We build garden machines for a large manufacturer, which sells them under its own name and reopens our prices every year.
For its next season it wants a robotic lawn mower for private gardens, in the middle of the market.

1. Volume is 20,000 a year for at least five years. Piece cost counts for more than tooling, because each price round starts from it.
2. It mows lawns of up to 2,000 m² inside a boundary wire, with a 230 mm cutting circle, and runs 4 hours on a charge.
3. The owner sets the cutting height without tools and without steps, from 30 mm or lower to 50 mm or higher. Working times are set on the machine itself.
4. It climbs a 40 % slope on grass.
5. It is at most 700 mm long, 480 mm wide and 300 mm high, and weighs under 10 kg.
6. It uses the customer's existing charging station, which gives 29.4 V and 1.8 A. Two sprung contacts press on the mower's left side with up to 10 N each. They need two bare lines, each at least 40 mm long, with centres 78 mm apart. Their midpoint is 228 mm above the ground and their outer face 215 mm from the mower's centreline. The line rises 6.4° toward the tail.
7. It meets EN 50636-2-107. The blades stand still within 2 s of a stop or a lift. It turns away from whatever it touches, on any side.
8. It stays outdoors from spring to autumn, and goes home when it rains. No water may reach the electrics.
9. Blades and battery can be changed with ordinary hand tools.
10. Other colour schemes must not need new tools.
11. Motors, bearings, seals and cells are in common sizes, so that we can ask more than one source before each price round.

The designer's answer:

**What the brief means in numbers**

I design for 8.9 kg, or 87 N.
- Slope: 40 % pulls back with 87 × 0.37 = 32 N. I add 10 N for grass.
- Drop: the mower lands on one drive wheel with three times its weight, 260 N.
- Bump: at 1 km/h it carries ½ × 8.9 × 0.28² = 0.35 J.

**Decisions**

1. **Two driven wheels and two casters.** The rear wheels drive and steer. Four driven wheels would climb better. But two more gearmotors at 0.64 kg and two more wheels at about 0.4 kg, less 0.3 kg of casters, bring the mower to 10.7 kg, over the limit.

2. **Weight ahead of the axle.** I estimate the centre of mass 76 mm ahead of the axle and 121 mm high. On the slope it holds the nose down with 87 N × (0.93 × 76 − 0.37 × 19 mm) = 5.5 N·m about the axle. The drives push it up with 42 N × 0.102 m = 4.3 N·m. That margin is small, so the controller speeds up gently.

3. **Wheel drives in one line.** Each wheel needs 2.1 N·m. A 24 V motor of 0.025 N·m through a 169:1 planetary gearbox at 70 % gives 3.0 N·m at 26 rpm, with 4.5 N·m at peak. Behind its flange each unit is 123 mm long, so the two lie end to end on the axle line with 32 mm between them. In the drop, the 6900 bearing in the flange takes 260 × 47/23 = 530 N, under half its static rating of 1.27 kN. The shaft sees 260 × 24/98 = 64 MPa there.

4. **A metal hexagon in a plastic wheel.** The shaft's two flats would press a polypropylene hub with about 54 MPa at peak torque, and it yields near 30. A sintered driver, 22 mm across flats, brings that down to about 5 MPa.

5. **The cutter moves, not the mower.** Raising the body on its wheels means lifting about 76 N. Raising only the blade motor and its disc means 9 N. The motor sits in a cup that slides on two 5.9 mm rods. Two bushes guide it on the first rod and a slotted eye on the second, so the rods' spacing cannot jam it. A cam under the knob lifts it 30 mm in 300°. The weight turns the cam back with only 9 N × 0.2 × 29 mm = 0.05 N·m, and a greased O-ring under the knob brakes it with 0.2 N·m.

6. **Direct blade drive.** The brushless motor gives 0.16 N·m at 3400 rpm, 57 W, with no belt to wear. Two blades cut under the disc and two clear the space above it. At speed each cutting blade pulls on its screw with about 100 N. The blade tips stay about 95 mm inside the flanks. A wall behind the blades reaches down to 22 mm.

7. **The whole shell is the bumper.** A sprung strip on the nose would not feel a touch on the flank or tail. The shell therefore floats on four rubber mounts, and two magnets in it face three-axis Hall sensors. The mounts take 9 N/mm together, so 6 mm of travel absorbs ½ × 9 × 6² = 0.16 J, about half a head-on bump. The rest ends on ribbed sleeves round the mounts. More travel is not free: at 6 mm the wheel arch is 1 mm from the tyre.

8. **Stopping without software.** The stop button opens a switch in the coil circuit of two relays. At rest they part all three motors from their bridges and short them. The blade motor brakes through two 1.5 Ω resistors. Casters that drop 4 mm, or a rising shell, report a lift.

9. **Battery.** Mowing draws 30 W on average. Seven pairs of 18650 cells hold 25.2 V × 5 Ah = 126 Wh, or 4.2 h. Six pairs would give 3.6 h. The pack lies low at the rear.

10. **One sealed box.** Tub and cover enclose drives, boards and blade motor. A 4.5 mm sponge cord in the cover's groove is squeezed by a third under 12 screws. A rolling rubber boot closes the gap round the moving cup. O-rings seal the drive flanges, and lip seals their shafts.

11. **Colour in separate pieces.** Trim, skirt, lid, wheels and contact carrier are coloured in the material, so a new scheme is a change of granulate.

**Making**

- Shell, skirt, cover, knob, stop button, wheel caps, contact carrier: ASA, injection moulded, for sun and rain. A thermoformed shell would need its mount sleeves and screw bosses added afterwards.
- Tub, battery cover, motor cup: PP-GF30, moulded. Trim, wheels, rollers, blade bowl: PP, moulded. Each caster roller is two halves welded together.
- Blade disc, caster forks, hinge block: PA6-GF30, moulded. Cam: acetal. Lid: polycarbonate.
- Tyres: TPE, moulded onto the wheels.
- Drive flanges: die-cast aluminium, with the bearing seat machined.
- Blades: 420 stainless, stamped, hardened and ground. Disc hub: turned aluminium. Rain pins, roller axles and caster stems: cold-formed stainless. Wheel drivers: sintered stainless. Boot ring: stamped stainless. Charging contacts: bent stainless rod.
- Boot: pressed EPDM. Keypad: pressed silicone. Battery seal and pads: cut foam. Display window: cut polycarbonate sheet.
- Bought: gearmotors size 42, blade motor size 57, 6900 bearings, battery pack, display, stop switch, bushes, rubber mounts, seals, JST and M8 connectors.

**Leads**

- Battery, wheel motors and blade motor run straight to the main board. The blade lead has slack for the height travel.
- The sensor lead follows the tub's floor to the nose, through notches in the ribs.
- The charging lead enters the shell through a grommet and is clipped above the tyre. It and the rain lead plug into sealed sockets on the cover's back.

**Assembly**

1. Fit casters, guide rods, cam, cup and blade motor to the tub; then boot, hub and bowl.
2. Screw in both wheel drives, then the sensor and main boards, and plug in the tub's leads.
3. Build up the cover, plug in its leads while it is held above the tub, screw it down and add the knob.
4. Build up the shell, lower it, screw its mounts from below and plug in its two leads.
5. Fit the battery, its cover, the disc with its blades, the wheels and the caps.

For service, four screws open the battery bay from below. Three hexagon screws release the disc; one more with a locknut holds each blade.

**Check against the brief**

1. Volume and cost: the moulded pieces suit 20,000 a year; not costed, which must be done before tooling.
2. Cutting circle 230 mm: met. Four hours: 4.2 h by calculation from a new pack, to be tested. An aged pack misses below 95 % capacity; 3 Ah cells would give 5 h. Lawn of 2,000 m²: to be tested. With at least 2.8 h per charge it sweeps at most about 3,300 m² in 24 hours before overlap.
3. Height 25 to 55 mm (30 to 50 asked), stepless, by hand: met. Times are set with six keys and a display under the lid: met.
4. Slope: torque met, 3.0 against 2.1 N·m. Above 2.7 the nose lifts, so the controller must cap it there. Grip on wet grass and the small nose margin are to be tested.
5. Size about 631 × 428 × 270 mm and 8.9 kg, within 700 × 480 × 300 mm and 10 kg: met.
6. Station: met at rest, with 43 mm of straight contact on each line (40 asked). Under 20 N the floating shell gives about 2 mm, which the station's springs must follow. Their travel has to be asked of the customer; if short, the mounts must be stiffer.
7. Standard: to be tested. I estimate 1.8 s to stop the blades, which leaves little room: if sensing a lift takes over 0.2 s, the brake resistors must be smaller. Touch from any side: to be tested.
8. Sealing: to be tested. Two pins in the shell sense rain. Outdoors, the PP and PC pieces need UV-stabilised grades.
9. Blades and battery: met, with 7 and 8 mm spanners and a hexagon driver.
10. Colours: met by granulate alone.
11. Common sizes: met for bearings, seals and cells. The motors have common frame sizes, but their shaft ends are special. With catalogue shafts, each wheel drive would need a coupling and a shaft of its own. Question to the buyer, to be answered before release: are special ends acceptable if two makers of each motor quote for the same drawing?

Weak spots still open: a head-on bump ends on rubber, because the drives need more than 6 mm to stop. Mounts of 20 N/mm would take all 0.35 J, if they still feel a light touch. The wall behind the blades may brush high ground; if it catches, it must be shorter and the lowest cut higher, at most 30 mm, so that it still reaches below the blades.

**Creeping on a slope**

There is no parking brake, so with the drives off the mower creeps on a steep slope. The relays short the wheel motors, which slows it but does not hold it. Brakes held open by current would cost the 4 hours: 126 Wh / 4 h = 31.5 W leaves only 1.5 W for the pair. The manual must therefore tell the owner to take a stopped mower off the slope. How fast it creeps on 40 % is to be tested before release. That hazard stays open: if it is too fast for the standard, each drive needs a latching brake, which the model lacks.

design.py (build123d, millimetres) builds the pieces and their assembly, and ends with product, the parts list, where each made piece names the folder of its shop programs. Its other words: bodies: what moves as one, the first standing still; joins: how the copies of a body hold; joints: a tree, each at 0 in the pose drawn; holds_by: the pair that keeps a setting, or hand, or load; lifted: off the floor for this move; stops: copies that meet at the end of a range; couples: gears, screws, belts and cables; followers: pushed along until they touch; rolls: how it runs on the floor; springs: their two ends; cables: drawn only; order: each copy with the way it comes from, and how far; show: about six seconds of the product at work; along: threaded on before the wire is fixed; slings: cloth or cord fast to two bodies; yearly: how many are made in a year; spec: the ratings, loads, sizes and flows of such a product; turn: leaves its place by turning; drives: what moves each axis; tools: tool points with their payload; unit: two parts of one bought reducer or screw. Part 1 of 4:

FILE: design.py
"""Robot lawn mower with a 230 mm blade circle: x = 0 at the drive axle, nose toward -x, left side toward -y."""
import math
from functools import cache

from build123d import *


# Radii in the mouldings' inside corners: between walls of 3 to 3.5, between walls of 2 to 2.5, and at the roots of ribs and bosses
WALL_FILLET, THIN_FILLET, RIB_FILLET = 1.6, 1.2, 0.8

# ---- Shell ----
# Each line runs along one half of the body, (x, half width, z), from the nose's middle to the tail's.
# Stations: nose, front corner (3), flank (10), rear corner (2), tail.
CORNERS = (1, 3, 14, 15)  # stations at which the lines break
FOOT_Z = 60
FOOT = [(-437, 0), (-427, 123), (-402, 158), (-369, 183), (-305, 194), (-243, 202), (-210, 205), (-180, 207), (-157, 208), (-134, 209),
        (-105, 210), (-70, 210), (-10, 210), (60, 209), (150, 209), (212, 149), (218, 0)]
LEDGE = [(-429, 0, 129), (-418, 121, 130), (-397, 151, 131), (-368, 174, 132), (-305, 188, 134), (-243, 197, 136), (-210, 200, 137), (-180, 202, 138),
         (-157, 203, 139), (-134, 204, 141), (-105, 204, 144), (-70, 204, 149), (-10, 203, 158), (50, 201, 166), (106, 200, 172), (154, 137, 183), (163, 0, 180)]
LEDGE_STEP = [9, 7, 6, 5, 3, 0.5] + [0] * 11
SHOULDER = [(-404, 0, 152), (-395, 109, 154), (-380, 135, 156), (-357, 157, 158), (-305, 178, 163), (-243, 192, 166), (-210, 196, 167), (-180, 198, 169),
            (-157, 198, 175), (-134, 198, 188), (-105, 197, 201), (-70, 197, 209), (-10, 196, 218), (45, 195, 225), (82, 194, 229), (129, 132, 234), (140, 0, 227)]
FENDER = [(-393, 0, 160), (-385, 101, 160), (-371, 124, 161), (-351, 143, 163), (-305, 164, 168), (-243, 177, 172), (-210, 180, 173), (-180, 181, 176),
          (-157, 180, 188), (-134, 179, 207), (-105, 179, 222), (-70, 179, 228), (-10, 179, 234), (45, 178, 239), (80, 177, 241), (119, 120, 241), (137, 0, 233)]
VALLEY = [(-380, 0, 166), (-373, 92, 164), (-361, 112, 166), (-344, 128, 168), (-305, 147, 174), (-243, 161, 180), (-210, 157, 184), (-180, 153, 189),
          (-157, 153, 200), (-134, 153, 213), (-105, 153, 225), (-70, 152, 230), (-10, 147, 236), (45, 139, 240), (88, 130, 242), (119, 102, 242), (135, 0, 237)]
SCOOP_DEPTH = [0] * 6 + [8, 15, 12, 6, 3, 2, 2, 1, 0, 0, 0]
HOOD = [(-341, 0, 183), (-338, 66, 178), (-331, 79, 180), (-322, 89, 182), (-293, 103, 187), (-243, 114, 198), (-210, 117, 205), (-180, 118, 211),
        (-157, 119, 217), (-134, 119, 223), (-105, 119, 230), (-70, 118, 235), (-10, 113, 241), (48, 102, 244), (95, 91, 244), (121, 79, 242), (132, 0, 240)]
BROW = [(-303, 0, 196), (-299, 34, 195), (-297, 38, 195), (-293, 41, 196), (-275, 49, 199), (-243, 62, 206), (-210, 74, 211), (-180, 83, 215),
        (-157, 88, 221), (-134, 91, 226), (-105, 93, 231), (-70, 93, 236), (-10, 89, 242), (50, 80, 245), (100, 70, 245), (122, 61, 242), (127, 0, 242)]
RIM = [(-268, 0, 209), (-267, 34, 209), (-265, 41, 210), (-259, 46, 211), (-250, 50, 215), (-234, 54, 223), (-208, 62, 235), (-181, 69, 245),
       (-157, 72, 249), (-134, 74, 251), (-105, 75, 253), (-70, 75, 255), (-10, 74, 255), (50, 70, 252), (98, 63, 247), (117, 54, 244), (121, 0, 244)]
LIP_Z = [70] * 13 + [80, 110, 140, 138]  # root of the lip round the tail
LIP_FLARE = [0] * 14 + [2, 11, 2]
RIM_WIDTH, WELL_Z = 6, 200  # the well under the lid
SHELL_WALL, TAIL_WALL, TRIM_BED_WALL, TRIM_BED = 3.2, 2.8, 4.4, 2.15
SMOOTH_UNDER = 17  # bands that meet at fewer degrees run into each other without a crease
SKIRT_TOP = [(-159, 83), (-120, 104)]
SHELL_HEM = [(-460, 83), *SKIRT_TOP, (-109, 128), (-94, 156), (-77, 180), (-61, 197), (-35, 203), (-9, 207), (20, 209), (47, 209), (59, 203),
             (75, 184), (92, 164), (111, 137), (128, 107), (138, 104), (158, 109), (186, 126), (230, 126)]
CORNER_CREASE = [(102, 94, -0.3), (122, 96, 1.5), (137, 99, 1.2), (152, 104, 1.2), (165, 119, -0.3)]  # y, z, depth
# The fairing that leads the left fender into the contact carrier: (x, y and z of its crest, z of its top over the fender's crown)
FAIRING = [(-182, -184, 173, 174), (-162, -187, 183, 184), (-145, -189, 196, 197), (-126, -190, 210, 211), (-106, -190, 221, 222), (-85, -190, 227, 228)]
FENDER_FLUTE, FENDER_FLUTE_DEPTH = [(-88, 141), (-18, 148), (40, 135), (93, 117), (78, 102), (28, 118), (-30, 131)], 0.9  # a sunken field beside the trim
SEAM = 0.3
TRIM_WALL, TRIM_PROUD = 2.4, 0.4
TRIM_NOSE = [(-414, 21), (-397, 27), (-385, 36), (-359, 77)]
TRIM_FLANK = [(-359, 77), (-310, 105), (-240, 129), (-165, 142), (-88, 143), (-30, 137), (28, 124), (62, 113)]
TRIM_TAIL = [(62, 113), (123, 85), (133, 55)]
TRIM_FLUTE, TRIM_FLUTE_DEPTH = [(-240, 58), (-163, 133), (-88, 136), (-30, 130), (28, 117), (62, 106), (34, 70)], 0.7  # a sunken field on each arm
TRIM_INSET = 2  # from the foot of the lid's surround

BADGE = [(-364, 0), (-315, 40), (-315, -40)]  # the three-cornered hollow in the trim
BADGE_SEAT, BADGE_SLOPE, BADGE_DEPTH = (-335, 0, 185), 20, 5
TRIM_BOSSES = [(-379, 0, 156), (-325, 75, 171), (-200, 104, 197), (-70, 116, 224), (60, 96, 234)]  # x, y, z of the seat
TRIM_SLOT, TRIM_MIDDLE = 2, TRIM_BOSSES[2][0]  # the seats are slots that point to the trim's middle, so that it may come out longer or shorter
TRIM_GATE = (-121, 143.6)  # a flat on its right edge leaves 0.7 in the seam for the gate's vestige
WELL_OPENING = [(-255, 36), (-134, 36), (-124, 55), (84, 55), (95, 44)]
RAIN_PINS, RAIN_Z, RAIN_TERMINAL_Z = [(100, 115), (100, 127)], 243, 231.5

# ---- Skirt ----
SKIRT_HEM = [(-460, 57), (-436, 57), (-372, 52), (-320, 47), (-262, 44), (-195, 43), (-133, 44), (-114, 52)]
SKIRT_ROOT_Z = [74, 70, 68, 66, 64, 60, 58, 56, 54, 52] + [52] * 7
SKIRT_FLARE = [7, 11, 10, 10, 9, 8, 7, 5, 4, 2] + [1] * 7
SKIRT_NOTCH = [(-92, 50), (-76, 63), (76, 63), (92, 50)]  # (y, z) under the nose
SKIRT_WALL, SKIRT_PROUD, SKIRT_GUSSETS = 3.5, 0.4, range(-100, 101, 40)
# The inner edge of its shelf stays 60 from the casters' stems: a roller sweeps 49 there, and the shell moves 7
SKIRT_SHELF = [(-384, 100), (-379, 110), (-361, 135), (-352, 168), (-310, 176), (-298, 151), (-280, 151), (-266, 184), (-202, 190), (-190, 164), (-170, 164), (-163, 196)]
SKIRT_TOWERS, SKIRT_TOWER_Z = [(-398, 0), (-380, 130), (-289, 165), (-180, 178)], 134

# ---- Lid: (x, z) of its crown, (x, half width) of its outline ----
LID_CROWN = [(-275, 205), (-255, 219), (-235, 231), (-213, 243), (-195, 251), (-178, 256), (-147, 261), (-110, 264), (-15, 266), (80, 262), (128, 257)]
LID_TAIL = (146, 249)
LID_OUTLINE = [[(-261, 0), (-256, 33)], [(-256, 33), (-234, 47), (-208, 58), (-181, 65), (-134, 71), (-70, 73), (-10, 72), (50, 69), (98, 64), (124, 60)],
               [(124, 60), (137, 46)], [(137, 46), (140, 0)]]
LID_CAMBER, LID_GAP = 620, 1  # its radius across, and the gap over the shell's rim
LID_WALL = 3
LID_WINDOW, LID_BEVEL, LID_BEVEL_Z = (-105, -20, 54.5), (9, 3), 259  # its bevel is wide at the ends and narrow at the sides
HINGE_X, HINGE_Y, HINGE_Z, HINGE_PIN, LID_OPENS = -238, 31, 220, 3, 90
LID_BORE, BLOCK_BORE = HINGE_PIN + 0.2, HINGE_PIN - 0.02  # the ridges beside a pin's grooves bite into the block
KNUCKLE_D, KNUCKLE_W, LID_RIB_T, LUG_OFFSET = 7.4, 3.6, 2.4, 3.6
LID_NOSE_Z = 210  # the nose dips into the well and stops the open lid
LID_STOP_X, LID_STOP_Z = HINGE_X + HINGE_Z - LID_NOSE_Z, WELL_Z + 4.5
# Ribs under the lid, (y, (x, z) of their lower edge): one on each side of a knuckle and one beside the window
LID_RIBS = [(HINGE_Y - LUG_OFFSET, [(-262, LID_NOSE_Z), (-228, LID_NOSE_Z), (-195, 229), (-160, 239), (-108, 261)]),
            (HINGE_Y + LUG_OFFSET, [(-262, LID_NOSE_Z), (-233, LID_NOSE_Z), (-229, 216), (-220, 237)]),
            (57.2, [(-190, 248), (-170, 239), (-105, 243), (-20, 246), (45, 260)])]
HINGE_FRAME = [(LID_STOP_X + 1, 44), (-208, 51), (-181, 57), (-145, 61), (-145, 51), (-200, 35), (-222, 27)]
HINGE_SCREWS = [(-219, 42), (-150, 56)]
CATCH_X, CATCH_Z = 105, 247  # two magnets

# ---- Charging contacts over the left wheel: (y, (x, z) outline) of their carrier ----
CARRIER = [(-178, [(-85, 212), (-84, 229), (74, 245), (66, 223), (48, 209), (-9, 206), (-62, 196)]),
           (-202, [(-83, 214), (-82, 227), (71, 243), (65, 224), (47, 210), (-9, 207), (-61, 198)]),
           (-209, [(-77, 216), (-77, 225), (68, 241), (64, 229), (46, 228), (-9, 222), (-60, 216)])]
CARRIER_WALL, CARRIER_SEAT_Y = 2.2, -202
CARRIER_SCREWS = [(-53, 209), (41, 219)]
CARRIER_GATE_Z = 244.5  # a flat on its tip takes the gate
CONTACT_CENTRE, CONTACT_SLOPE, CONTACT_PITCH = (-5, 228), 6.4, 78
CONTACT_D, CONTACT_SPAN, CONTACT_BEND, CONTACT_Y, CONTACT_LEG = 4, 53, 5, -213, 16
CONTACT_SEAT_Y, CONTACT_RIB_Y, CONTACT_THREAD = -204, CONTACT_Y + CONTACT_D / 2 + 0.03, 9
LEAD_D, LEAD_X, LEAD_Y, LEAD_Z = 4.5, CONTACT_CENTRE[0], -190, 222.5  # the charging lead, and where it enters the shell
LEAD_HOLE, LEAD_WALL, GROMMET_D = 11, 2.2, 14  # the lead's plug passes the hole
LEAD_CLIPS, CLIP_REACH, CLIP_T = [(LEAD_X, -168, 0), (80, -112, -90)], 9, 2  # x, y, turn

# ---- Stop button ----
BUTTON = (-97, -36, 49)
BUTTON_Z, BUTTON_TOP, BUTTON_TRAVEL = 240, 270, 4
BUTTON_HEEL = (-26, 40, 261)  # the step behind it: x of its end, half width, height
BUTTON_X = (BUTTON[0] + BUTTON[1]) / 2
BUTTON_BROW, BUTTON_SLOPE = BUTTON_X - 8, 15  # its top falls toward the nose from here
BUTTON_POSTS, BUTTON_POST_Z = [(-105.5, 40), (-18, 40)], 246
BUTTON_SPRING_Y, SWITCH_TOP = 26, 250

# ---- Wheels: their own z is the axle, outward from the middle of the tyre ----
AXLE_Z = 102
WHEEL_Y, TYRE_HALF = 182, 19
TYRE_R, RING_R, CAP_R = 92, 86, 70
LUGS = 15  # in each of two staggered rows
CAP_POCKET = [(29, 9), (37, 16), (80, 28)]  # one of five: (radius, half width)
CAP_FLOOR = [(0, 20.2), (39, 20.2), (63, 16.5), (75, 21)]  # (radius, z) of their floors
CAP_TURNS = range(-92, 268, 72)
CAP_TAB, CAP_SLIT, CAP_SLIT_Z, CAP_SLIT_DRAFT, CATCH_TOP = 8, 1.2, 17, 4, 10.4
CAP_GATE_X = CAP_R - 0.5  # a flat on its skirt leaves 0.6 in the wheel's recess for the gate's vestige
WEB_Z, WEB_T, DRIVER_AF, DRIVER_LENGTH = 7, 3, 22, 14
WHEEL_WASHER = (5.3, 15, 1.2)  # ISO 7093
SHAFT_D, SHAFT_FLATS = 10, 8

# ---- Casters ----
CASTER_X, CASTER_Y, TRAIL = -321, 88, 24
ROLLER_R, ROLLER_HALF = 44, 23
ROLLER_WALL, ROLLER_PEG_R, ROLLER_GAP = 3.5, 22, 5  # the gap lets mud pass between roller and fork
FORK_TOP, FORK_LEG, FORK_LEG_T = 103, ROLLER_HALF + ROLLER_GAP, 3.2
ROLLER_HUB = FORK_LEG - 1.5
ROLLER_MELT = 0.5  # what the weld takes off each half's rim; the halves are drawn before they close by it
AXLE_D, AXLE_HOLE, AXLE_GRIP = 8, 8.1, 63
STEM_D, STEM_Z, CLIP_Z, STEM_TOP, CASTER_DROP = 8, 92, 129, 133, 4

# ---- Chassis ----
TUB = [(-358, 85), (-325, 128), (99, 128), (111, 116)]  # half its outline at the rim
FLOOR_Z, RIM_Z, TUB_WALL, TUB_DRAFT, FLANGE = 73, 142, 3.2, 1.5, 14
NOSE_X, NOSE_Z = -246, 104  # the floor steps up over the casters
CASTER_BOSS_Z = 124
HOUSING_SCREWS = [(-366.5, 45), (-305, 136.5), (-185, 136.5), (-65, 136.5), (62, 136.5), (119.5, 60)]
HOUSING_SEAT_Z, TONGUE_Z, SEAL_CORD = 147.5, RIM_Z + 1.5, 4.5  # the tub's wall ends as a tongue in the cover's groove
COVER_WALL, GROOVE_Z, DECK_Z, HUMP_Z, CONSOLE_Z = 2.5, 146.5, 157, 192, 236
HUMP_FOOT = [(-280, 80), (-250, 118), (89, 118), (98, 109)]
HUMP_TOP = [(-228, 50), (-205, 84), (86, 84), (95, 75)]
CONSOLE = (-113, 88, 48)
PANEL, PANEL_TOP, PANEL_DRAFT = (86, 102, 40), 186, 1  # a flat panel in the hump's back, reached from under the tail
PANEL_Y, PANEL_Z, PANEL_PLUG = 25, 174, 36  # its sockets, for charger and rain sensor, and the end of a plug
VENT = (52, 62)  # over the buzzer
TUB_SPRUE = (-172, 22)  # under the floor
CABLE_NOTCH = (-80, 81.5)  # (y, z) of the sensor lead in the floor's ribs
PILOT, SMALL_PILOT = 3.1, 2.3  # cored holes for 3.9 and 2.9 mm thread-forming screws

# ---- Bumper and lift sensing: the shell floats on four rubber mounts, and two three-axis Hall sensors follow it ----
# Together the mounts take 9 N a mm in shear. Lifted by its tail, the shell rises 1.7 mm off the chassis before the wheels leave the ground
MOUNTS = [(-236, 151, RIM_Z + COVER_WALL), (96, 147, 196)]  # x, y, z of the seat
MOUNT_D, MOUNT_H, MOUNT_END, MOUNT_STUD, MOUNT_TOWER_D = 15, 25, 6.5, 10, 26
BUMP, SWAY, SINK = 6, 4, 2  # the shell's travel backward; forward and to each side; downward
NOSE_MAGNET, MAGNET_D, MAGNET_H = (-305, 0, 159.5), 8, 6
TAIL_MAGNET = (103, 24, 227)  # its centre; it lies with one pole toward its sensor

# ---- Wheel drives: y from the middle of the robot ----
COLLAR_Y, FLANGE_T, FLANGE_NOSE, GEAR_D = 139, 3.5, 29, 42
FLANGE_SCREWS, GEAR_PCD = [(-29, 16), (29, 16)], 35
BEARING_D, BEARING_Z, BEARING_W = 22, 16, 6  # 6900 in a J7 seat, between a shoulder and the seal
GEAR_LENGTH, MOTOR_LENGTH, GEAR_RATIO = 52, 62, 169

# ---- Cutter: heights of its pieces count from the cutting edge ----
BLADE_X, CUT_HEIGHT, CUT_RANGE = -112, 40, (25, 55)
BLADE_L, BLADE_W, BLADE_T, BLADE_SLOT, BLADE_BEVEL = 70, 19, 1.2, 20, 25
BLADE_HOLE, BLADE_SLOT_SIZE, BLADE_LAND = 5.3, (7, 4), 0.1
CUTTING_R, CLEARING_R, DISC_R, DISC_TOP = 79.6, 75, 85, 5.5
HUB_PCD, HUB_D, HUB_PILOT, HUB_Z, SPINDLE_D = 30, 39, 12, 3, 8
BOWL_R, BOWL_Z, BOWL_FRONT, GUARD_RIBS = 122, 52, -247, 9
BOWL_WALL, BOWL_SCREWS = 3.2, 62  # the radius of its screws
GUARD_Z, GUARD_TURN = CUT_RANGE[0] - 3, 72  # a wall behind the blades, from wheel to wheel, reaches below the lowest cut
CUP_D, CUP_Z, CUP_FLOOR, CUP_TOP, SLEEVE_Z, EYE_Z, LUG_Z = 65, 18, 20.5, 126, 91.5, 119, 106
# The cup slides on two rods: on the first, beside its lug, with two bushes; on the second with a slotted eye
GUIDE_BORE = 6  # of the bushes; it closes when they are pressed in, so the rods are ground under it
ROD_D, ROD_L, ROD_Z, ROD_R, ROD_TURNS = GUIDE_BORE - 0.1, 80, 108, 40.5, (180, 115)
ROD_SLOT = 0.8  # the second rod's room each way along the line of the rods, in the cup's eye and in the cover
ROD_SEAT_Z, ROD_SOCKET_Z = CUT_RANGE[0] + SLEEVE_Z - 1.5, CUT_RANGE[1] + CUP_TOP + 1.5  # these stop the cup
BLADE_MOTOR_D, BLADE_MOTOR_L, BLADE_MOTOR_PCD, MOTOR_GROOVE = 57, 60, 38, 1.15
BOOT_FLANGE, BOOT_BEAD = 1.5, 0.35
DOME_R, DOME_Z, TOWER_Z = 50, 105, 158
CAM_X, CAM_R, CAM_Z, CAM_TURN = -190, 30, 116, 300
KNOB_R, KNOB_Z, KNOB_TOP = 25, 197, 222
KNOB_SEAL_R, KNOB_SEAL_Z = 20.15, 199  # a soft O-ring, squeezed by 11 %, brakes the knob with 0.2 N m
GLAND_R, GLAND_Z, NECK_R = 7.6, KNOB_Z - 4, 5.96  # for the O-ring on the cam's neck, squeezed by 18 %
SEAL_LEAD, SEAL_LEAD_ANGLE = 1.6, 18  # neck and gland both lead that ring in (ISO 3601-2)

# ---- Battery, boards and controls ----
BAY, BAY_Z = (25, 99, 73), 101
PACK, PACK_Z = (70, 140, 43), 55  # fourteen 18650 cells in holders, under their protection board
BAY_X = (BAY[0] + BAY[1]) / 2
BAY_SCREWS, PACK_SOCKET = [(32, 85), (92, 85)], (68, -42)
PAD, PAD_T, PAD_Y = (56, 28), 4.5, 42
BAY_SEAL, BAY_SEAL_WINDOW = ((BAY[1] - BAY[0] + more, 2 * BAY[2] + more, r) for more, r in ((13, 10), (3, 5)))  # length, width, corner
BAY_SEAL_T = 2
BAY_SEAL_Z = FLOOR_Z - 1.4  # the foam is squeezed by 30 %
BOARD_T, BOARD_CORNER = 1.6, 3
MAIN_BOARD, MAIN_Z = (-48, 92, 106), 132
MAIN_SCREWS = [(-41, 99), (-41, 0), (85, 99), (78, 0)]
SENSOR_BOARD, SENSOR_Z = [(-348, 78), (-332, 100), (-300, 100)], 139
SENSOR_SCREWS = [(-340, 22), (-308, 66)]
DISPLAY_BOARD, DISPLAY_Z = (-16, 83, 42), 226  # its top face
DISPLAY_SCREWS = [(-11, 36), (38, 37), (38, 0), (78, 36), (78, 0)]
LCD, PANE, PANE_T = (-4, 32, 31), (42, 68, 4), 1.5
KEYS, KEYPAD = [(51, 20), (51, 0), (65, 20), (65, 0)], (42, 74, 32)
STOP_SWITCH_D = 12
POWER_PITCH, SIGNAL_PITCH = 3.96, 2.5  # JST VH and XH
# Sockets: (x, y, ways, pitch); their rows lie along y
SOCKETS = {"battery": (68, -78, 3, POWER_PITCH), "charger": (83, -53, 3, POWER_PITCH), "blade": (-34, 44, 8, POWER_PITCH),
           "left wheel": (-34, -82, 6, SIGNAL_PITCH), "right wheel": (-34, -54, 6, SIGNAL_PITCH), "sensors": (-34, -22, 8, SIGNAL_PITCH),
           "display": (80, 24, 8, SIGNAL_PITCH), "stop": (-14, -14, 2, SIGNAL_PITCH), "rain": (83, 53, 2, SIGNAL_PITCH)}
SENSOR_SOCKET, DISPLAY_SOCKET = (-307, -30, 8, SIGNAL_PITCH), (-10, 0, 8, SIGNAL_PITCH)  # under their boards


# ---- Shapes that many pieces use ----
def tan(degrees):
    return math.tan(math.radians(degrees))


def polar(r, degrees, centre=(0, 0)):
    return centre[0] + r * math.cos(math.radians(degrees)), centre[1] + r * math.sin(math.radians(degrees))


def pairs(*places):
    """Each (x, y, ...) on the left and on the right."""
    return [(x, side * y, *rest) for x, y, *rest in places for side in ((-1, 1) if y else (1,))]


def both_sides(half):
    """A closed outline from its right half."""
    return [*half, *((x, -y) for x, y in reversed(half) if y)]


def oblong(x0, x1, y0, y1=None):
    y0, y1 = (-y0, y0) if y1 is None else (y0, y1)
    return [(x0, y0), (x1, y0), (x1, y1), (x0, y1)]


def grown(points, by):
    """A closed outline moved outward."""
    corners = [Vector(*p) for p in points]
    turn = math.copysign(1, sum(a.cross(b).Z for a, b in zip(corners, corners[1:] + corners[:1])))
    out = []
    for a, b, c in zip(corners[-1:] + corners[:-1], corners, corners[1:] + corners[:1]):
        m, n = ((q - p).normalized().cross(Vector(0, 0, turn)) for p, q in ((a, b), (b, c)))
        out.append(tuple(b + (m + n) * (by / (1 + m.dot(n))))[:2])
    return out


def outline(points, z, r=0, by=0):
    """A closed wire at height z with corners of radius r, moved outward."""
    wire = Wire.make_polygon([(x, y, z) for x, y in grown(points, by)])
    return Face(wire).fillet_2d(max(r + by, 0.3), Face(wire).vertices()).outer_wire() if r else wire


def prism(points, root, tip, draft=1, r=0, by=0):
    """An outline raised from height root to height tip: true to size at its tip, wider at its root."""
    return Solid.make_loft([outline(points, root, r, by + abs(tip - root) * tan(draft)), outline(points, tip, r, by)], ruled=True)


def lathe(profile, x=0, y=0):
    """An (r, z) profile turned about the upright through x, y."""
    return Solid.revolve(Face(Wire.make_polygon([(x + r, y, z) for r, z in profile])), 360, Axis((x, y, 0), (0, 0, 1)))


def post(x, y, root, tip, d, draft=1):
    """A boss or a core pin: d across at its tip, wider at its root."""
    return lathe([(0, root), (d / 2 + abs(tip - root) * tan(draft), root), (d / 2, tip), (0, tip)], x, y)


def rod(start, end, d):
    way = Vector(end) - Vector(start)
    return Solid.make_cylinder(d / 2, way.length, Plane(start, z_dir=way))


def slab(points, z0, z1, r=0, by=0):
    return Solid.extrude(Face(outline(points, z0, r, by)), (0, 0, z1 - z0))


def across(profile, y0=-300, y1=300):
    """An (x, z) profile drawn across the body."""
    return Solid.extrude(Face(Wire.make_polygon([(x, y0, z) for x, z in profile])), (0, y1 - y0, 0))


def under(hem, lift=0):
    """All that lies below an (x, z) line."""
    return across([*((x, z + lift) for x, z in hem), (hem[-1][0], -50), (hem[0][0], -50)])


def level_edges(shape, *heights):
    return [edge for edge in shape.edges() if any(all(abs((edge @ t).Z - z) < 0.01 for t in (0, 0.5, 1)) for z in heights)]


def rounded(solid, r, *heights):
    """The solid with its level edges at these heights rounded."""
    return solid.fillet(r, level_edges(solid, *heights))


def rib(start, end, floor, top, thickness, r):
    """A straight rib between two (x, y), drafted, with a radius on each side of its root."""
    way = Vector(*end) - Vector(*start)
    root, wide = thickness / 2 + (top - floor) * tan(0.5), thickness / 2 + r + 0.3
    half = [(wide, floor - 1), (wide, floor), (root, floor), (thickness / 2, top)]
    face = Face(Wire.make_polygon([(0, y, z) for y, z in (*half, *((-y, z) for y, z in reversed(half)))]))
    face = face.fillet_2d(r, [v for v in face.vertices() if math.isclose(abs(v.Y), root)])
    return Solid.extrude(face, (way.length, 0, 0)).rotate(Axis.Z, math.degrees(math.atan2(way.Y, way.X))).translate((*start, 0))


def inside_corners(part, *heights):
    """The edges where two of its faces meet in an inside corner of 30 degrees or more; with heights, only the level ones there."""
    wanted, sides = set(level_edges(part, *heights) if heights else part.edges()), {}
    for face in part.faces():
        for edge in face.edges():
            if edge in wanted:
                sides.setdefault(edge, []).append((face.normal_at(edge @ 0.5), edge % 0.5))
    return ShapeList(edge for edge, ((first, along), *others) in sides.items() if others and first.cross(others[0][0]).dot(along) < -0.5)


def cut(*tools):
    add(tools, mode=Mode.SUBTRACT, clean=False)


def join(*solids):
    add(solids, clean=False)


def keep(tool):
    add(tool, mode=Mode.INTERSECT, clean=False)


# ---- Sculpted skins, stretched over lines that run round the body ----
def outward(line):
    """Level directions out of a half line, one for each station."""
    whole = both_sides([(p.X, p.Y) for p in line])
    return [Vector(*b) - Vector(*a) for a, b in zip(whole, grown(whole, 1))][:len(line)]


def at_height(low, high, z):
    return low + (high - low) * ((z - low.Z) / (high.Z - low.Z))


def sunk(lines, depth):
    """The lines moved into the body, depth(line, station) under each face that meets there."""
    moved = []
    for i, line in enumerate(lines):
        row = []
        for j, p in enumerate(line):
            before = line[j - 1] if j else Vector(line[1].X, -line[1].Y, line[1].Z)
            after = line[j + 1] if j + 1 < len(line) else Vector(before.X, -before.Y, before.Z)
            ups = [lines[k + 1][j] - lines[k][j] for k in (i - 1, i) if 0 <= k < len(lines) - 1]
            normals = [along.cross(up).normalized() for along in (p - before, after - p) for up in ups]
            shift = Vector()
            for _ in range(12):
                shift += sum((n * (depth(i, j) - n.dot(shift)) for n in normals), Vector()) / len(normals)
            row.append(p + shift)
        moved.append(row)
    return moved


def ring(line, corners, pace):
    """A half line and its mirror image as one wire of splines; pace spaces the stations alike on every line."""
    points = [*line, *(Vector(p.X, -p.Y, p.Z) for p in line[-2:0:-1])]
    guide = [*pace, *(Vector(p.X, -p.Y, p.Z) for p in pace[-2:0:-1])]
    n, edges = len(points), []
    breaks = [*corners, *(n - k for k in reversed(corners)), n + corners[0]]
    for a, b in zip(breaks, breaks[1:]):
        run = [sum((guide[(k + 1) % n] - guide[k % n]).length for k in range(a, m)) for m in range(a, b + 1)]
        edges.append(Edge.make_spline([points[k % n] for k in range(a, b + 1)], parameters=[s / run[-1] for s in run]))
    return Wire(edges)


def leaving(p, toward, behind):
    """The third of the way along a band from p: bent to run on from the band behind, unless they meet in a crease."""
    ahead, back = toward - p, p - behind
    if ahead.get_angle(back) > SMOOTH_UNDER:
        return ahead / 3
    return (ahead.normalized() * back.length + back.normalized() * ahead.length).normalized() * (ahead.length / 3)


def skin(lines, corners, pace, crowned=(), shape=None):
    """The solid inside the lines, whose first and last are level. Bands are straight, or crowned like those of shape."""
    shape, faces = shape or lines, []
    wires = [ring(line, corners, pace) for line in lines]
    for i in range(len(lines) - 1):
        between = []
        for t in (1 / 3, 2 / 3) * (i in crowned):
            row = []
            for j, (low, high) in enumerate(zip(lines[i], lines[i + 1])):
                a, p, q, b = (shape[k][j] for k in range(i - 1, i + 3))
                swell = (leaving(p, q, a) - (q - p) / 3) * (1 - t) + (leaving(q, p, b) - (p - q) / 3) * t
                row.append(low + (high - low) * t + swell * (3 * t * (1 - t)))
            between.append(ring(row, corners, pace))
        faces += Shell.make_loft([wires[i], *between, wires[i + 1]], ruled=not between).faces()
    return Solid(Shell([*faces, Face(wires[0]), Face(wires[-1])])).fix()


def level(line, z):
    return [Vector(p.X, p.Y, z) for p in line]


@cache
def shell_lines():
    foot = [Vector(x, y, FOOT_Z) for x, y in FOOT]
    ledge, shoulder, fender, valley, hood, brow, rim = ([Vector(p) for p in line] for line in (LEDGE, SHOULDER, FENDER, VALLEY, HOOD, BROW, RIM))
    root = [at_height(a, b, z) for a, b, z in zip(foot, ledge, LIP_Z)]
    lip = [at_height(a, b, z - 4) + n * flare for a, b, z, n, flare in zip(foot, ledge, LIP_Z, outward(foot), LIP_FLARE)]
    base = [p + n * ((p.Z - FOOT_Z) * tan(4)) for p, n in zip(lip, outward(foot))]
    step = [a + (b - a) * 0.18 - n * s for a, b, n, s in zip(ledge, shoulder, outward(ledge), LEDGE_STEP)]
    scoop = [a + (b - a) * 0.14 + Vector(0, 0, s) for a, b, s in zip(valley, hood, SCOOP_DEPTH)]
    mouth = [p - n * RIM_WIDTH for p, n in zip(rim, outward(rim))]
    floor = [p - n * ((p.Z - WELL_Z) * tan(3)) for p, n in zip(mouth, outward(rim))]
    return [level(base, FOOT_Z), lip, root, ledge, step, shoulder, fender, valley, scoop, hood, brow, rim, mouth, level(floor, WELL_Z)]


def shell_wall(line, station):
    """The wall is thicker where the trim is bedded in it, and thinner round the tail."""
    first = 4 if station == 0 else 6 if station >= 15 else 7 if station <= 3 else 8
    return TRIM_BED_WALL if first <= line <= 10 else TAIL_WALL if station >= 13 and line < first else SHELL_WALL


@cache
def shell_skin(depth=0.0, walls=0.0):
    """The shell's outside as a solid, or what lies a depth, or a share of the wall, inside it."""
    shape = shell_lines()
    lines = sunk(shape, lambda i, j: depth + walls * shell_wall(i, j))
    lines[0], lines[-1] = level(lines[0], FOOT_Z), level(lines[-1], WELL_Z - depth - walls * SHELL_WALL)
    return skin(lines, CORNERS, shape[7], (5, 6, 8, 9), shape)


def plan(runs, z, by=0):
    """A closed wire at height z from runs of (x, half width): each run is a spline, and the ends close across the middle."""
    half = [p for k, run in enumerate(runs) for p in run[bool(k):]]
    moved = dict(zip(both_sides(half), grown(both_sides(half), by)))
    spline = lambda run: Edge.make_spline([(*moved[p], z) for p in run])
    left = [[(x, -y) for x, y in reversed(run)] for run in reversed(runs)]
    ends = [[run[-1], (run[-1][0], -run[-1][1])] for run in (runs[-1], left[-1]) if run[-1][1]]
    return Wire([spline(run) for run in (*runs, *left, *ends)])


def plan_prism(runs, z0, z1, by0, by1):
    return Solid.make_loft([plan(runs, z0, by0), plan(runs, z1, by1)], ruled=True)


@cache
def trim_band(by=0.0):
    """The trim's outline seen from above, as an upright band."""
    edge = [*zip(TRIM_NOSE, TRIM_NOSE[1:]), TRIM_FLANK, *zip(TRIM_TAIL, TRIM_TAIL[1:]), [TRIM_TAIL[-1], (136, 0)]]
    brow = [p[:2] for p in BROW]
    hole = [brow[:2], brow[1:4], brow[3:15], brow[14:16], brow[15:]]
    return plan_prism(edge, 120, 270, by, by) - plan_prism(hole, 110, 280, TRIM_INSET - by, TRIM_INSET - by)


def boss_up_to_shell(x, y, z, d=8, hole=PILOT):
    """A boss that hangs from the shell's inside down to z, and the pin that cores it."""
    top = roof(x, y)
    return post(x, y, top + 12, z, d, 0.5), post(x, y, z - 1, min(top - 3, z + 11 * hole), hole - 0.3, 0.25)


@cache
def roof(x, y):
    """Height of the shell's inside over x, y."""
    return max(p.Z for p, _ in shell_skin(0, 1).find_intersection_points(Axis((x, y, 0), (0, 0, 1))))


def badge(by, depth):
    """The three-cornered hollow in the trim, grown by a wall and sunk to a depth."""
    x, _, z = BADGE_SEAT
    floor = z + (BADGE[0][0] - x) * tan(BADGE_SLOPE) - depth
    slope = [(-400, floor + (-400 - BADGE[0][0]) * tan(BADGE_SLOPE)), (-280, floor + (-280 - BADGE[0][0]) * tan(BADGE_SLOPE))]
    return Solid.make_loft([outline(BADGE, 150, 5, by - 1), outline(BADGE, 205, 5, by + 1)], ruled=True) - under(slope)


def trim_slot(x, y, root, tip, d, draft=1):
    """A post, d wide at its tip, that is drawn out toward the trim's middle."""
    shape = prism(oblong(-(d + TRIM_SLOT) / 2, (d + TRIM_SLOT) / 2, d / 2), root, tip, draft, r=d / 2 - 0.1)
    return shape.rotate(Axis.Z, math.degrees(math.atan2(y, x - TRIM_MIDDLE))).translate((x, y, 0))


def mount_sleeve(x, y, z):
    """An oval sleeve round a rubber mount, with a ribbed boss for its stud. It meets the mount's rubber at the end of the travel, the front ones first."""
    r, more, top, boss_z = MOUNT_D / 2 + SWAY, 0 if x < 0 else 1, roof(x, y) + 12, z + MOUNT_H
    shape = oblong(x - MOUNT_D / 2 - BUMP - more, x + r + more, y - r, y + r)
    room = prism(shape, z + 1, top + 1, 0.5, r - 0.5, 0.05 - (top - z) * tan(0.5))
    ribs = [prism(oblong(x - a, x + a, y - b, y + b), top + 2, boss_z + 1, 0.5) for a, b in ((16, 0.7), (0.7, 16))]
    return prism(shape, top, z + SINK, 0.5, r - 0.5, 1.6) - room.cut(post(x, y, top + 2, boss_z, 10, 0.5), *ribs)


def clip_screws():
    return [(*polar(CLIP_REACH, turn, (x, y)), LEAD_Z - LEAD_D / 2 - 1 + CLIP_T) for x, y, turn in LEAD_CLIPS]


def lead_step(wall=0.0):
    """An upright step in the fender, under the carrier, takes the lead's grommet: the hood behind it, and the recess in front of it. With a wall, their insides."""
    half, r = GROMMET_D / 2 + 0.7 + LEAD_WALL, GROMMET_D / 2 + 0.6
    face = LEAD_Y - LEAD_WALL / 2
    hood = prism(oblong(LEAD_X - half + wall, LEAD_X + half - wall, face + (wall or -0.8), -174 + wall), LEAD_Z - r - 1 - 2 * wall, LEAD_Z + r + LEAD_WALL - wall, 0.5)
    recess = prism(oblong(LEAD_X - half - 0.6 - wall, LEAD_X + half + 0.6 + wall, -201, face + 1.2 * wall), LEAD_Z + 12, LEAD_Z - r - wall, 0.5)
    return hood, recess


def fairing(wall=0.0):
    """With a wall, the hollow under it."""
    sections = []
    for k, (x, y, z, crown) in enumerate(FAIRING):
        points = [(-160, crown - 6), (-180, crown), (y + wall * 0.9, z), (y - 1.6 + wall * 0.9, z - 20 + wall), (-160, z - 20 + wall)]
        lean = (k == len(FAIRING) - 1) * tan(1)
        sections.append(Wire.make_polygon([(x - (wall if lean else 0) - lean * (h - z + 14), side, h - 1.15 * wall) for side, h in points]))
    return Solid.make_loft(sections)


def catch_post():
    """(x, y, top, floor of the seat) of the post in the well for the lid's magnet."""
    return CATCH_X, 0, CATCH_Z, CATCH_Z - 3


def tail_cradle():
    """(plan of the magnet, top, floor of the seat) of the post in the well that the tail's magnet lies in."""
    x, y, z = TAIL_MAGNET
    return oblong(x - MAGNET_H / 2, x + MAGNET_H / 2, y - MAGNET_D / 2, y + MAGNET_D / 2), z + MAGNET_D / 2, z - MAGNET_D / 2


def shell_fittings():
    """Bosses and ribs on the shell's inside, and the pins that core them."""
    bosses, pins = [lead_step(LEAD_WALL)[1]], []
    for boss, pin in [*(boss_up_to_shell(x, y, SKIRT_TOWER_Z) for x, y in pairs(*SKIRT_TOWERS)), *(boss_up_to_shell(*at, 6.4, SMALL_PILOT) for at in clip_screws())]:
        bosses.append(boss), pins.append(pin)
    for x, y, z in pairs(*MOUNTS):  # a seat for a heat-set insert, and room for the stud's end
        bosses.append(mount_sleeve(x, y, z))
        pins += [post(x, y, z + MOUNT_H - 1, z + MOUNT_H + 8, 4.95, 0), post(x, y, z + MOUNT_H, roof(x, y) + 0.5, 4.2, 0.5)]
    x, y, z = NOSE_MAGNET
    bosses.append(post(x, y, 205, z, 12, 0.5))
    pins += [post(x, y, z - 1, z + MAGNET_H, 8.1, 0), post(x, y, z, roof(x, y) - 3, 6.4, 0.5)]
    for x, y, z in pairs(*TRIM_BOSSES):
        bosses.append(trim_slot(x, y, z + 20, z - 2.2, 11.5))
    for x, y in RAIN_PINS:
        bosses.append(post(x, y, RAIN_Z + 2, RAIN_Z - 11, 7))
    for x, z in CARRIER_SCREWS:
        bosses.append(prism(oblong(x - 3, x + 3, -200, -186), z + 25, z - 3, 1))
    return bosses, pins


def carrier_pins():
    return [*(rod((x, -215, z), (x, -187.5, z), SMALL_PILOT) for x, z in CARRIER_SCREWS), rod((LEAD_X, -215, LEAD_Z), (LEAD_X, LEAD_Y + 2, LEAD_Z), LEAD_HOLE)]


def well_opening():
    return prism(both_sides(WELL_OPENING), WELL_Z + 1, WELL_Z - 8, 0, r=6)


def corner_crease(side):
    """A small ledge on a front corner, which runs out upward and at both ends."""
    sections = []
    for y, z, depth in CORNER_CREASE:
        x = min(p.X for p, _ in shell_skin().find_intersection_points(Axis((0, y, z), (1, 0, 0))))
        step = depth * (1 if y < FOOT[1][1] else 1.4)
        sections.append(Wire.make_polygon([(x + dx, side * y, z + dz) for dx, dz in ((step, 0), (step + 0.5, 24), (-5, 24), (-5, -3))]))
    return Solid.make_loft(sections, ruled=True)


def make_shell():
    bosses, pins = shell_fittings()
    with BuildPart() as shell:
        hood, recess = lead_step()
        join(rounded(shell_skin(), WALL_FILLET, WELL_Z), fairing(), hood)
        cut(trim_band(SEAM) - shell_skin(TRIM_BED))
        for side in (-1, 1):
            cut(prism([(x, side * y) for x, y in FENDER_FLUTE], 270, 215, 1, by=-0.5) - shell_skin(FENDER_FLUTE_DEPTH))
        # The ledge across the nose takes the knocks, and is rounded on its inside
        room = shell_skin(0, 1)
        ledge = room.edges().sort_by_distance((LEDGE[0][0], 0, LEDGE[0][2]))[0]
        cut(room.fillet(WALL_FILLET, [ledge]).cut(*bosses))
        cut(fairing(SHELL_WALL).cut(*bosses), recess, lead_step(LEAD_WALL)[0])
        cut(under(SHELL_HEM), well_opening(), corner_crease(-1), corner_crease(1))
        # Posts for the lid's magnet and the tail's, cored from below
        x, y, top, floor = catch_post()
        join(post(x, y, WELL_Z - 1, top, 12))
        cut(post(x, y, WELL_Z - 4, floor - 2.5, 7.4), post(x, y, top + 1, floor, 8.1, 0))
        plan, top, floor = tail_cradle()
        join(prism(plan, WELL_Z - 1, top, r=0.5, by=2.4))
        seat = prism(plan, top + 1, floor, 0.5, by=0.05)
        cut(prism(plan, WELL_Z - 4, floor - 2.5, r=1), seat.fillet(MAGNET_D / 2 - 0.1, ShapeList(level_edges(seat, floor)).filter_by(Axis.X)))
        # A pad for the rain sensor's pins
        (x, y0), (_, y1) = RAIN_PINS
        join(prism(oblong(x - 5, x + 5, y0 - 5, y1 + 5), RAIN_Z - 3.2, RAIN_Z, 3, r=4))
        cut(*(post(x, y, RAIN_Z + 1, RAIN_Z - 12, 2.9, 0) for x, y in RAIN_PINS))
        # Seats for the trim's bosses, room for its hollow, and screw holes
        cut(*(trim_slot(x, y, z + 20, z, 7) + trim_slot(x, y, z + 1, z - 3, 3.4, 0) for x, y, z in pairs(*TRIM_BOSSES)))
        cut(prism(BADGE, 200, 160, 0.5, r=5, by=2.8))
        cut(*pins, *carrier_pins())
        cut(*(post(x, y, WELL_Z + 1, WELL_Z - 4, 3.3, 0) for x, y in pairs(*HINGE_SCREWS)))
    return shell.part


def make_trim():
    with BuildPart() as trim:
        join(shell_skin(-TRIM_PROUD))
        keep(trim_band() - slab(oblong(TRIM_GATE[0] - 60, TRIM_GATE[0] + 60, TRIM_GATE[1], 150), 110, 280))
        bosses = [post(x, y, z + 20, z, 6.4) for x, y, z in pairs(*TRIM_BOSSES)]
        cut(shell_skin(TRIM_WALL - TRIM_PROUD).cut(badge(TRIM_WALL, BADGE_DEPTH + TRIM_WALL), *bosses))
        for side in (-1, 1):
            cut(prism([(x, side * y) for x, y in TRIM_FLUTE], 270, 190, 1, by=-0.5) - shell_skin(TRIM_FLUTE_DEPTH - TRIM_PROUD))
        # The hollow, with a low three-cornered island in it
        island = prism(grown(BADGE, -10), 160, 200, 1, r=1.5) - badge(0, BADGE_DEPTH - 2.2)
        cut(badge(0, BADGE_DEPTH) - island)
        cut(*(post(x, y, z - 1, z + 15, SMALL_PILOT - 0.25, 0.5) & shell_skin(TRIM_WALL - TRIM_PROUD + 0.2) for x, y, z in pairs(*TRIM_BOSSES)))
    return trim.part


@cache
def skirt_skin(depth=0.0):
    """The skirt carries the shell's wall on downward and flares into a lip."""
    foot, ledge = [Vector(x, y, FOOT_Z) for x, y in FOOT], shell_lines()[3]
    wall = lambda heights, out: [at_height(a, b, z) + n * (SKIRT_PROUD + o) for a, b, z, n, o in zip(foot, ledge, heights, outward(foot), out)]
    root, top = wall(SKIRT_ROOT_Z, [0] * 17), wall([112] * 17, [0] * 17)
    lip = wall([z - 2 - flare / 2 for z, flare in zip(SKIRT_ROOT_Z, SKIRT_FLARE)], SKIRT_FLARE)
    base = [p + n * ((p.Z - 30) * tan(2)) for p, n in zip(lip, outward(foot))]
    lines = sunk([level(base, 30), lip, root, top], lambda i, j: depth)
    lines[0], lines[-1] = level(lines[0], 30 - depth), level(lines[-1], 112 + depth)
    return skin(lines, CORNERS, shell_lines()[7])


def skirt_notch(lift=0):
    return Solid.extrude(Face(Wire.make_polygon([(-470, y, z + lift) for y, z in [(-92, 20), *SKIRT_NOTCH, (92, 20)]])), (70, 0, 0))

def skirt_shelf(z0, z1):
    x = SKIRT_SHELF[-1][0]
    return slab(both_sides([*SKIRT_SHELF, (x, 230), (-470, 230)]), z0, z1)


def skirt_tower(x, y, wall=0.0):
    top = SKIRT_TOP[0][1]
    return post(x, y, top - SKIRT_WALL + 0.5 - 2 * bool(wall), SKIRT_TOWER_Z - wall, 14 - 2 * wall, 1)


def make_skirt():
    top = SKIRT_TOP[0][1]
    with BuildPart() as skirt:
        join(skirt_skin())
        # A shelf, on gussets behind the nose, takes the bumps
        gusset = across([(-440, top - 1), (SKIRT_SHELF[0][0] - 2, top - 1), (SKIRT_SHELF[0][0] - 2, top - 7), (-412, top - 19), (-440, top - 19)])
        gussets = [gusset & prism(oblong(-450, -380, y - 0.9, y + 0.9), top, top - 20, 0.5) for y in SKIRT_GUSSETS]
        cut(skirt_skin(SKIRT_WALL) - skirt_shelf(top - SKIRT_WALL, top - 0.2))
        fillet(inside_corners(skirt.part, top - SKIRT_WALL), WALL_FILLET)
        join(*(gusset & skirt_skin(SKIRT_WALL / 2) for gusset in gussets))
        keep(across([*SKIRT_HEM, *reversed(SKIRT_TOP), (SKIRT_HEM[0][0], top)]))
        cut(skirt_notch())
        roots = inside_corners(skirt.part).filter_by(lambda edge: abs((edge % 0.5).Y) < 0.1 and abs(edge.center().Y) < SKIRT_GUSSETS.stop + 1)
        fillet(roots, RIB_FILLET)
        # Hollow towers that are screwed to the shell from below
        join(*(skirt_tower(x, y) for x, y in pairs(*SKIRT_TOWERS)))
        fillet(inside_corners(skirt.part, top - 0.2).filter_by(lambda edge: edge.is_closed), THIN_FILLET)
        for x, y in pairs(*SKIRT_TOWERS):
            cut(rounded(skirt_tower(x, y, 2.4), RIB_FILLET, SKIRT_TOWER_Z - 2.4), post(x, y, SKIRT_TOWER_Z + 1, SKIRT_TOWER_Z - 3, 4.3, 0))
    return skirt.part


@cache
def lid_body(wall=0.0):
    """The lid's crown within its outline, solid down to the well."""
    crown = [Vector(x, 0, z) for x, z in (*LID_CROWN, LID_TAIL)]
    slopes = [(crown[min(k + 1, len(crown) - 1)] - crown[max(k - 1, 0)]).normalized() for k in range(len(crown))]
    crown = [p + Vector(s.Z, 0, -s.X) * wall for p, s in zip(crown, slopes)]
    half, floor = 90, 190 - wall
    sag = Vector(0, 0, half ** 2 / (2 * LID_CAMBER))

    def side(y, drop):
        top = [p + Vector(0, y, 0) - drop for p in crown]
        corners = [top[-2], top[-1], Vector(top[-1].X, y, floor), Vector(top[0].X, y, floor), top[0]]
        return Wire([Edge.make_spline(top[:-1]), *(Edge.make_line(a, b) for a, b in zip(corners, corners[1:]))])

    roofed = Solid.make_loft([side(-half, sag), side(0, Vector()), side(half, sag)])
    return roofed & plan_prism(LID_OUTLINE, 180, 280, 1.3 - wall * 0.85, -0.9 - wall * 0.85)


def lid_hem(lift=0.0):
    """All that lies under the lid's lower edge, which follows the shell's rim."""
    rim = [Vector(x, -100, z + LID_GAP + lift) for x, _, z in RIM[4:16]]
    front = LID_NOSE_Z + lift
    corners = [rim[-1], *(Vector(x, -100, z) for x, z in ((123, 244.5 + lift), (140, 248 + lift), (200, 248 + lift), (200, 100), (-320, 100), (-320, front), (-255, front))), rim[0]]
    return Solid.extrude(Face(Wire([Edge.make_spline(rim), *(Edge.make_line(a, b) for a, b in zip(corners, corners[1:]))])), (0, 200, 0))


def on_hinge(d, y0=-HINGE_Y - 7, y1=HINGE_Y + 7):
    return rod((HINGE_X, y0, HINGE_Z), (HINGE_X, y1, HINGE_Z), d)


def lid_window(wall=0.0):
    """The bevelled opening round the stop button; with a wall, the collar under the bevel."""
    (x0, x1, y), (ends, sides) = LID_WINDOW, LID_BEVEL
    rings = [(LID_BEVEL_Z - 2 if wall else LID_BEVEL_Z - 5, 0, 0), (LID_BEVEL_Z - wall / 2, 0.1, 0.1), (LID_BEVEL_Z + 9 - wall / 2, ends, sides)]
    return Solid.make_loft([outline(oblong(x0 - dx, x1 + dx, y + dy), z, 12 + dy, wall) for z, dx, dy in rings], ruled=True)


def make_lid():
    with BuildPart() as lid:
        join(lid_body())
        room = lid_body(LID_WALL)
        eaves = [edge for edge in room.edges() if edge.bounding_box().min.Z > WELL_Z - 5]
        cut(room.fillet(THIN_FILLET, eaves), lid_hem())
        for middle, edge in LID_RIBS:
            web = across([*edge, (edge[-1][0], 270), (edge[0][0], 270)]) & lid_body(1)
            for y in (-middle, middle):
                join(web & prism(oblong(-270, 60, y - LID_RIB_T / 2, y + LID_RIB_T / 2), 270, min(z for _, z in edge) - 1, 0.5))
        fillet(inside_corners(lid.part).filter_by(lambda edge: edge.length > 25), RIB_FILLET)
        join(lid_window(2.4) & lid_body(1))
        cut(lid_window(), on_hinge(LID_BORE))
        # The magnet's boss
        join(post(CATCH_X, 0, 258, CATCH_Z, 12))
        cut(post(CATCH_X, 0, CATCH_Z - 1, CATCH_Z + 3, 8.1, 0), post(CATCH_X, 0, CATCH_Z, 256.5, 6.4))
    return lid.part


def make_hinge_block():
    # A frame round the knob: its front bar stops the open lid, and two long arms take the moment into the shell
    stop, back, half = LID_STOP_X, LID_STOP_X + 4, KNUCKLE_W / 2
    end_x, end_y = HINGE_SCREWS[-1]
    bar = [(stop + 0.1, WELL_Z), (stop, LID_STOP_Z), (stop + 0.5, WELL_Z + 8), (back - 0.2, WELL_Z + 8), (back, WELL_Z)]
    neck = [(stop + 1, WELL_Z + 1), (stop, LID_STOP_Z), (HINGE_X - 2.7, HINGE_Z - 2.3), (HINGE_X + 0.9, HINGE_Z + 3.5), (back - 0.4, HINGE_Z), (back - 0.2, WELL_Z + 1)]
    with BuildPart() as block:
        join(slab(both_sides(HINGE_FRAME), WELL_Z, WELL_Z + 3), across(bar) & prism(oblong(stop - 2, back + 2, HINGE_FRAME[0][1] - 1), WELL_Z, WELL_Z + 9))
        for side in (-1, 1):
            y0, y1 = side * HINGE_Y, side * end_y
            join((across(neck) + on_hinge(KNUCKLE_D)) & prism(oblong(HINGE_X - 9, back + 2, y0 - half, y0 + half), WELL_Z, HINGE_Z + 4, 0.5))
            arm = prism([(back - 1.5, y0 - half + 0.1), (end_x, y1 - half), (end_x, y1 + half), (back - 1.5, y0 + half - 0.1)], WELL_Z + 1, HINGE_Z, 0.5)
            join(arm & under([(stop, HINGE_Z), (end_x + 1, WELL_Z + 9)]))
        for x, y in pairs(*HINGE_SCREWS):
            join(post(x, y, WELL_Z + 1, WELL_Z + 10, 6.4))
            cut(post(x, y, WELL_Z - 1, WELL_Z + 8.4, SMALL_PILOT - 0.1, 0.6))
        fillet(inside_corners(block.part, WELL_Z + 3), RIB_FILLET)
        cut(on_hinge(BLOCK_BORE))
    return block.part


def contact_at(along):
    """(x, z) on the line of the charging contacts."""
    return polar(along, CONTACT_SLOPE, CONTACT_CENTRE)


CONTACT_LEGS = [contact_at(a * CONTACT_PITCH / 2 + b * CONTACT_SPAN / 2) for a in (-1, 1) for b in (-1, 1)]


def carrier_body(wall=0.0):
    steps = (wall, 0.3 * wall, wall)
    return Solid.make_loft([Wire.make_polygon([(x, y + step, z) for x, z in grown(points, -wall * (1 if k < 2 else 0.45))]) for k, ((y, points), step) in enumerate(zip(CARRIER, steps))], ruled=True)


def peg(x, z, root, tip, d, draft=1):
    """A post that lies along y."""
    return post(0, 0, root, tip, d, draft).rotate(Axis.X, -90).translate((x, 0, z))


def make_contact_carrier():
    with BuildPart() as carrier:
        join(carrier_body())
        seats = [peg(x, z, -212, CONTACT_SEAT_Y, 8.4) for x, z in CONTACT_LEGS] + [peg(x, z, -212, -192, 10) for x, z in CARRIER_SCREWS]
        cut(carrier_body(CARRIER_WALL).cut(*seats))
        cut(shell_skin(-0.05))
        split(bisect_by=Plane.XY.offset(CARRIER_GATE_Z), keep=Keep.BOTTOM)
        cut(*(rod((x, -215, z), (x, -190, z), 3.3) for x, z in CARRIER_SCREWS), *(peg(x, z, -215, CARRIER_SEAT_Y, 6.4) for x, z in CARRIER_SCREWS))
        cut(*(rod((x, -215, z), (x, CONTACT_SEAT_Y + 0.1, z), CONTACT_D + 0.2) for x, z in CONTACT_LEGS))
        # Each contact lies over a channel, and its nuts draw it down on a rib
        for side in (-1, 1):
            x, z = contact_at(side * CONTACT_PITCH / 2)
            with BuildSketch(Plane((x, CARRIER[-1][0] + 0.8, z), x_dir=(1, 0, 0), z_dir=(0, -1, 0))):
                SlotCenterToCenter(CONTACT_SPAN, CONTACT_D + 1.6, rotation=CONTACT_SLOPE)
            extrude(amount=2, mode=Mode.SUBTRACT)
            with BuildSketch(Plane((x, CARRIER[-1][0] + 1, z), x_dir=(1, 0, 0), z_dir=(0, -1, 0))):
                SlotCenterToCenter(CONTACT_SPAN - 2 * CONTACT_BEND - 4, 2.6, rotation=CONTACT_SLOPE)
            extrude(amount=CARRIER[-1][0] + 1 - CONTACT_RIB_Y)
    return carrier.part


def make_charging_contact():
    """A bow of stainless rod; its legs point along +y and are threaded M4."""
    half = CONTACT_SPAN / 2
    with BuildPart() as contact:
        with BuildLine() as path:
            FilletPolyline((-half, CONTACT_LEG), (-half, 0), (half, 0), (half, CONTACT_LEG), radius=CONTACT_BEND)
        with BuildSketch(Plane((-half, CONTACT_LEG, 0), z_dir=(0, -1, 0))):
            Circle(CONTACT_D / 2)
        sweep(path=path.line)
    return contact.part


RAIN_PIN = [(0, -16), (1.2, -16), (1.5, -15.7), (1.5, 0), (2.7, 0), (2.7, 0.9), (2.2, 1.4), (0, 1.4)]


def make_rain_pin():
    with BuildPart() as pin:
        join(lathe(RAIN_PIN))
    return pin.part


def button_body(wall=0.0):
    shape = oblong(*BUTTON)
    rings = ((BUTTON_Z - wall, 0.5 - wall), (BUTTON_TOP - 7 - 0.4 * wall, -wall), (BUTTON_TOP - wall, -7 - 0.4 * wall))
    brow = [(BUTTON_BROW + dx, BUTTON_TOP - wall + dx * tan(BUTTON_SLOPE)) for dx in (-40, 80)]
    return Solid.make_loft([outline(shape, z, 11, by) for z, by in rings], ruled=True) & under(brow)


def make_stop_button():
    heel, half, top = BUTTON_HEEL
    with BuildPart() as button:
        join(button_body(), prism(oblong(BUTTON_X, heel, half), BUTTON_Z, top, 1, r=3))
        # Four ears sit loosely on the cover's posts: pressed at an edge, it tips and still moves the switch 1.8 mm
        for x, y in pairs(*BUTTON_POSTS):
            join(slab(oblong(min(x - 6.5, BUTTON_X), max(x + 6.5, BUTTON_X), y - 7, y + 7), BUTTON_Z, BUTTON_Z + 2.5, 5))
        fillet(inside_corners(button.part, BUTTON_Z + 2.5), THIN_FILLET)
        join(*(post(x, y, BUTTON_Z + 1, BUTTON_POST_Z, 12) for x, y in pairs(*BUTTON_POSTS)))
        heel_room = prism(oblong(BUTTON[1] + 0.6, heel - 2.2, half - 2.2), BUTTON_Z - 1, top - 2.4, 1, r=1.5)
        cut(rounded(button_body(2.4), THIN_FILLET, BUTTON_TOP - 2.4), rounded(heel_room, THIN_FILLET, top - 2.4))
        cut(*(post(x, y, BUTTON_Z - 1, BUTTON_POST_Z + 1, 8.7, 0.5) for x, y in pairs(*BUTTON_POSTS)))
        # A cross that presses the switch, and pegs for the springs
        join(prism(oblong(BUTTON_X - 7, BUTTON_X + 7, 0.7), BUTTON_TOP - 1, SWITCH_TOP, 0.5), prism(oblong(BUTTON_X - 0.7, BUTTON_X + 0.7, 7), BUTTON_TOP - 1, SWITCH_TOP, 0.5))
        fillet(inside_corners(button.part).filter_by(lambda edge: math.dist((BUTTON_X, 0), tuple(edge.center())[:2]) < 10), 0.6)
        for x, y in pairs((BUTTON_X, BUTTON_SPRING_Y)):
            join(post(x, y, BUTTON_TOP - 1, BUTTON_TOP - 12, 6.6))
            cut(post(x, y, BUTTON_TOP - 13, BUTTON_TOP - 2.4, 3.4))
    return button.part


# ---- Wheels ----
def hexagon(af):
    return [polar(af / math.sqrt(3), a) for a in range(0, 360, 60)]


def wheel_rim():
    # The face that the tyre is moulded on, with keys that carry the torque
    barrel = lathe([(0, -TYRE_HALF), (RING_R - 1.2, -TYRE_HALF), (RING_R - 0.7, TYRE_HALF - 2), (RING_R, TYRE_HALF - 2), (RING_R, TYRE_HALF), (CAP_R, TYRE_HALF + 1), (0, TYRE_HALF + 1)])
    key = prism(oblong(RING_R - 3, RING_R - 0.5, 1.5), TYRE_HALF - 1.5, -TYRE_HALF + 4, 0.5)
    return barrel.fuse(*(key.rotate(Axis.Z, a) for a in range(0, 360, 30)))


def between_pockets(shape):
    return [shape.rotate(Axis.Z, turn + CAP_TURNS.step / 2) for turn in CAP_TURNS]


def wheel_catches():
    """A window through the web under each of the cap's barbs: the mould's core reaches through it and forms the catch."""
    ring = lathe([(CAP_R - 2, WEB_Z - WEB_T - 1), (CAP_R + 1.1, WEB_Z - WEB_T - 1), (CAP_R + 0.9, CATCH_TOP), (CAP_R - 1.6, CATCH_TOP)])
    return between_pockets(ring & prism(oblong(0, RING_R, CAP_TAB / 2 + 0.6), 0, CATCH_TOP + 1, 2))


def make_wheel():
    socket = WEB_Z - WEB_T
    with BuildPart() as wheel:
        join(wheel_rim())
        cut(lathe([(0, WEB_Z), (CAP_R + 0.05, WEB_Z), (CAP_R + 0.4, TYRE_HALF + 2), (0, TYRE_HALF + 2)]))  # the cap's recess
        # The inner side is hollow between hub, ribs and rim
        hollow = lathe([(0, -TYRE_HALF - 1), (RING_R - 3.5, -TYRE_HALF - 1), (RING_R - 4.1, TYRE_HALF - 2.2), (CAP_R + 3.6, TYRE_HALF - 1.8), (CAP_R + 3.3, socket), (0, socket)])
        rib = prism(oblong(DRIVER_AF / 2, RING_R - 2, 0.8), TYRE_HALF, socket - DRIVER_LENGTH + 2, 0.5)
        hub = prism(hexagon(DRIVER_AF + 6.4), socket + 1, socket - DRIVER_LENGTH, 0.5, r=3)
        cut(hollow.cut(hub, *(rib.rotate(Axis.Z, CAP_TURNS.start + a) for a in range(18, 360, 36))))
        cut(*wheel_catches())
        cut(prism(hexagon(DRIVER_AF + 0.15), socket - DRIVER_LENGTH - 1, socket, 0.5), post(0, 0, socket - 1, WEB_Z + 1, SHAFT_D + 0.3, 0))
        # The notch for prising the cap off
        cut(prism(oblong(CAP_R - 1, CAP_R + 2.2, 2), TYRE_HALF + 2, TYRE_HALF - 1, 1).rotate(Axis.Z, 54))
    return wheel.part
